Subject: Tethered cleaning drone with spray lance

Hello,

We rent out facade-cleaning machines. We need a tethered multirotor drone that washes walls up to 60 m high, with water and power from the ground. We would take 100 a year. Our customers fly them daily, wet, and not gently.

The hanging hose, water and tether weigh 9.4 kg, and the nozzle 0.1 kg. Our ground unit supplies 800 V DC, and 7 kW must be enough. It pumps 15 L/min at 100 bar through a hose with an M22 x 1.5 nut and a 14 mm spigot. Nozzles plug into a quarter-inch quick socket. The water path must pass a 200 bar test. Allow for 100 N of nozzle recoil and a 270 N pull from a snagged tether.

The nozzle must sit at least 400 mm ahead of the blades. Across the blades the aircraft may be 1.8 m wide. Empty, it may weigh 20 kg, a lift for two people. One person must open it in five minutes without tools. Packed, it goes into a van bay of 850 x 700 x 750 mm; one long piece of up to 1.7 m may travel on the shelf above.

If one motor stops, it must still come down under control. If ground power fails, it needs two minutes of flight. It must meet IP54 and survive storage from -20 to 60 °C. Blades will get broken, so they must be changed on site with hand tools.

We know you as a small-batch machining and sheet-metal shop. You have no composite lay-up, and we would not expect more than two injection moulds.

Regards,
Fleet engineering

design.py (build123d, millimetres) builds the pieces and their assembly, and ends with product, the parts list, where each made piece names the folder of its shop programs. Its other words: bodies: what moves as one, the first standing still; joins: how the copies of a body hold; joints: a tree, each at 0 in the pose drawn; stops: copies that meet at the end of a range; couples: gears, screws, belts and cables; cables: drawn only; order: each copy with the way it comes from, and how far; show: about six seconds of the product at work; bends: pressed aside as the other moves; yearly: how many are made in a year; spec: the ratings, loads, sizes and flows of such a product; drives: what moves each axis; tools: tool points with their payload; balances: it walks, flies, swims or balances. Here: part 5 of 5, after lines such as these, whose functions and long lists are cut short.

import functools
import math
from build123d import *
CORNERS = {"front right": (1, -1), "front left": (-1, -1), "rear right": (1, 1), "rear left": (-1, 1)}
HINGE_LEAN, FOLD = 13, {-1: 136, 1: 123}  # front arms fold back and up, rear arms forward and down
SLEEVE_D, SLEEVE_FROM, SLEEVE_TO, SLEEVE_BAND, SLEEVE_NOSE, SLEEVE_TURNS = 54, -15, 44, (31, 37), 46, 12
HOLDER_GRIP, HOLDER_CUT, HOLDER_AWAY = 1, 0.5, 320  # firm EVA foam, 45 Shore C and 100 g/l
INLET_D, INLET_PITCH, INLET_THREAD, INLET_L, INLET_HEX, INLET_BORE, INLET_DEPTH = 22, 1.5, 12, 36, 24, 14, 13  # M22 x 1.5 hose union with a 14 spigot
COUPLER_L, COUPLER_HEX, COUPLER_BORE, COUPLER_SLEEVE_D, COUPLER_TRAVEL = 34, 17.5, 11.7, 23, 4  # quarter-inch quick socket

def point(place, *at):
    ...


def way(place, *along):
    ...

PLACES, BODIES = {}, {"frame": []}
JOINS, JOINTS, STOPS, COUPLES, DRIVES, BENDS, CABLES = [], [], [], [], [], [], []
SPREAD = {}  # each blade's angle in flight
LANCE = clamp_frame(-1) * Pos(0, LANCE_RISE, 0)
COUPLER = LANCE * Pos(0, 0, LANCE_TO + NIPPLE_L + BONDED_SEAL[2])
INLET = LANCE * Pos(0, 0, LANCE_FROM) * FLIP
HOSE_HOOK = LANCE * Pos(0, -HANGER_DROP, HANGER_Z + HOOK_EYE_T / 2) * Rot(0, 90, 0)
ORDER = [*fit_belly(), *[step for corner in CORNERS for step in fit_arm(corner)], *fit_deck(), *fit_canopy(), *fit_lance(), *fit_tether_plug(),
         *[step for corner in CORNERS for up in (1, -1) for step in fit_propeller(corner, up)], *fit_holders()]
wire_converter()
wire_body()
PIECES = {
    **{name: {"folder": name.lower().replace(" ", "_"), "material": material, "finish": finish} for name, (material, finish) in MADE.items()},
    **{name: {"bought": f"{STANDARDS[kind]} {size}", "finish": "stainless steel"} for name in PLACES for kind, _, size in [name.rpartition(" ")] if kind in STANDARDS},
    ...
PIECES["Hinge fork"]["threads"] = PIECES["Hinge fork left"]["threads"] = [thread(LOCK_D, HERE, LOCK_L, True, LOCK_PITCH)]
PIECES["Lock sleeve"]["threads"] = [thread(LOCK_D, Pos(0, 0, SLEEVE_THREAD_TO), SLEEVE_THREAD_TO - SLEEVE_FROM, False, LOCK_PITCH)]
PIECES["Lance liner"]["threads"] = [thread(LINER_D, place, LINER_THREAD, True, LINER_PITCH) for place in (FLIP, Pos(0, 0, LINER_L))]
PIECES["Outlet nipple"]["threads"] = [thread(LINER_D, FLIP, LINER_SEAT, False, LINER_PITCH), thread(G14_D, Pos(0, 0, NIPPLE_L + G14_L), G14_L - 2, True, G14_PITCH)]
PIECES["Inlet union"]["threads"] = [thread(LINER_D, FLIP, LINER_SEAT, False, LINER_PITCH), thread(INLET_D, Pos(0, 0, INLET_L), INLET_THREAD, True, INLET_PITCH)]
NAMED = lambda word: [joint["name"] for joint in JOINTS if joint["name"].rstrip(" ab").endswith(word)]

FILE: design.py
product = {
    "name": "Tethered coaxial facade-cleaning drone",
    "yearly": 100,
    "pieces": PIECES,
    "bodies": BODIES,
    "joins": JOINS,
    "joints": JOINTS,
    "stops": STOPS,
    "couples": COUPLES,
    "bends": BENDS,
    "drives": DRIVES,
    "balances": True,
    "tools": [{"on": "Coupler body-1", "at": point(COUPLER, 0, 0, COUPLER_L), "payload_kg": 0.1}, {"on": "Hose hanger-1", "at": point(HOSE_HOOK, 0, 0, 0), "payload_kg": 9.4}],  # nozzle; hose and tether
    "cables": CABLES,
    "order": ORDER,
    "show": [
        {"move": {f"{lock}.turn": 360 * SLEEVE_TURNS for lock in NAMED("lock")}, "seconds": 0.4},
        {"move": {f"{corner} arm": FOLD[sy] for corner, (_, sy) in CORNERS.items()}, "seconds": 1},
        {"move": dict.fromkeys(NAMED("arm"), 0), "seconds": 1},
        {"move": {f"{lock}.turn": 0 for lock in NAMED("lock")}, "seconds": 0.4},
        {"move": dict.fromkeys(NAMED("holder"), HOLDER_AWAY), "seconds": 0.4},
        {"move": SPREAD, "seconds": 0.6},
        {"move": dict.fromkeys(NAMED("rotor"), 1800), "seconds": 3, "steady": True},
    ],
    "spec": {
        "grams": 15500,
        "volts": 800, "watts": 7000, "ip": 54,  # the tether; the bus behind the converter has 50 V
        "mates": [["Inlet union-1", "M22x1.5"]],
        "flows": [{"of": "water", "bar": 100, "in": point(INLET, 0, 0, INLET_L - 3), "out": point(COUPLER, 0, 0, COUPLER_L - 3), "bore": 6}],
        "loads": [{"on": "Coupler body-1", "newtons": 100, "way": way(LANCE, 0, 0, -1)}, {"on": "Inlet union-1", "newtons": 95, "way": [0, 0, -1]}, {"in": "Lance liner-1", "bar": 200},
                  {"on": "Motor block-1", "newtons": 130, "way": [0, 0, 1]}, {"on": "Hose hanger-1", "newtons": 95, "way": [0, 0, -1]},
                  {"on": "Tether clamp-1", "newtons": 270, "way": [0, 0, -1]}],  # nozzle's recoil, an unhooked hose, test pressure, one arm's full thrust, the hooked hose, and a snagged tether
    },
}
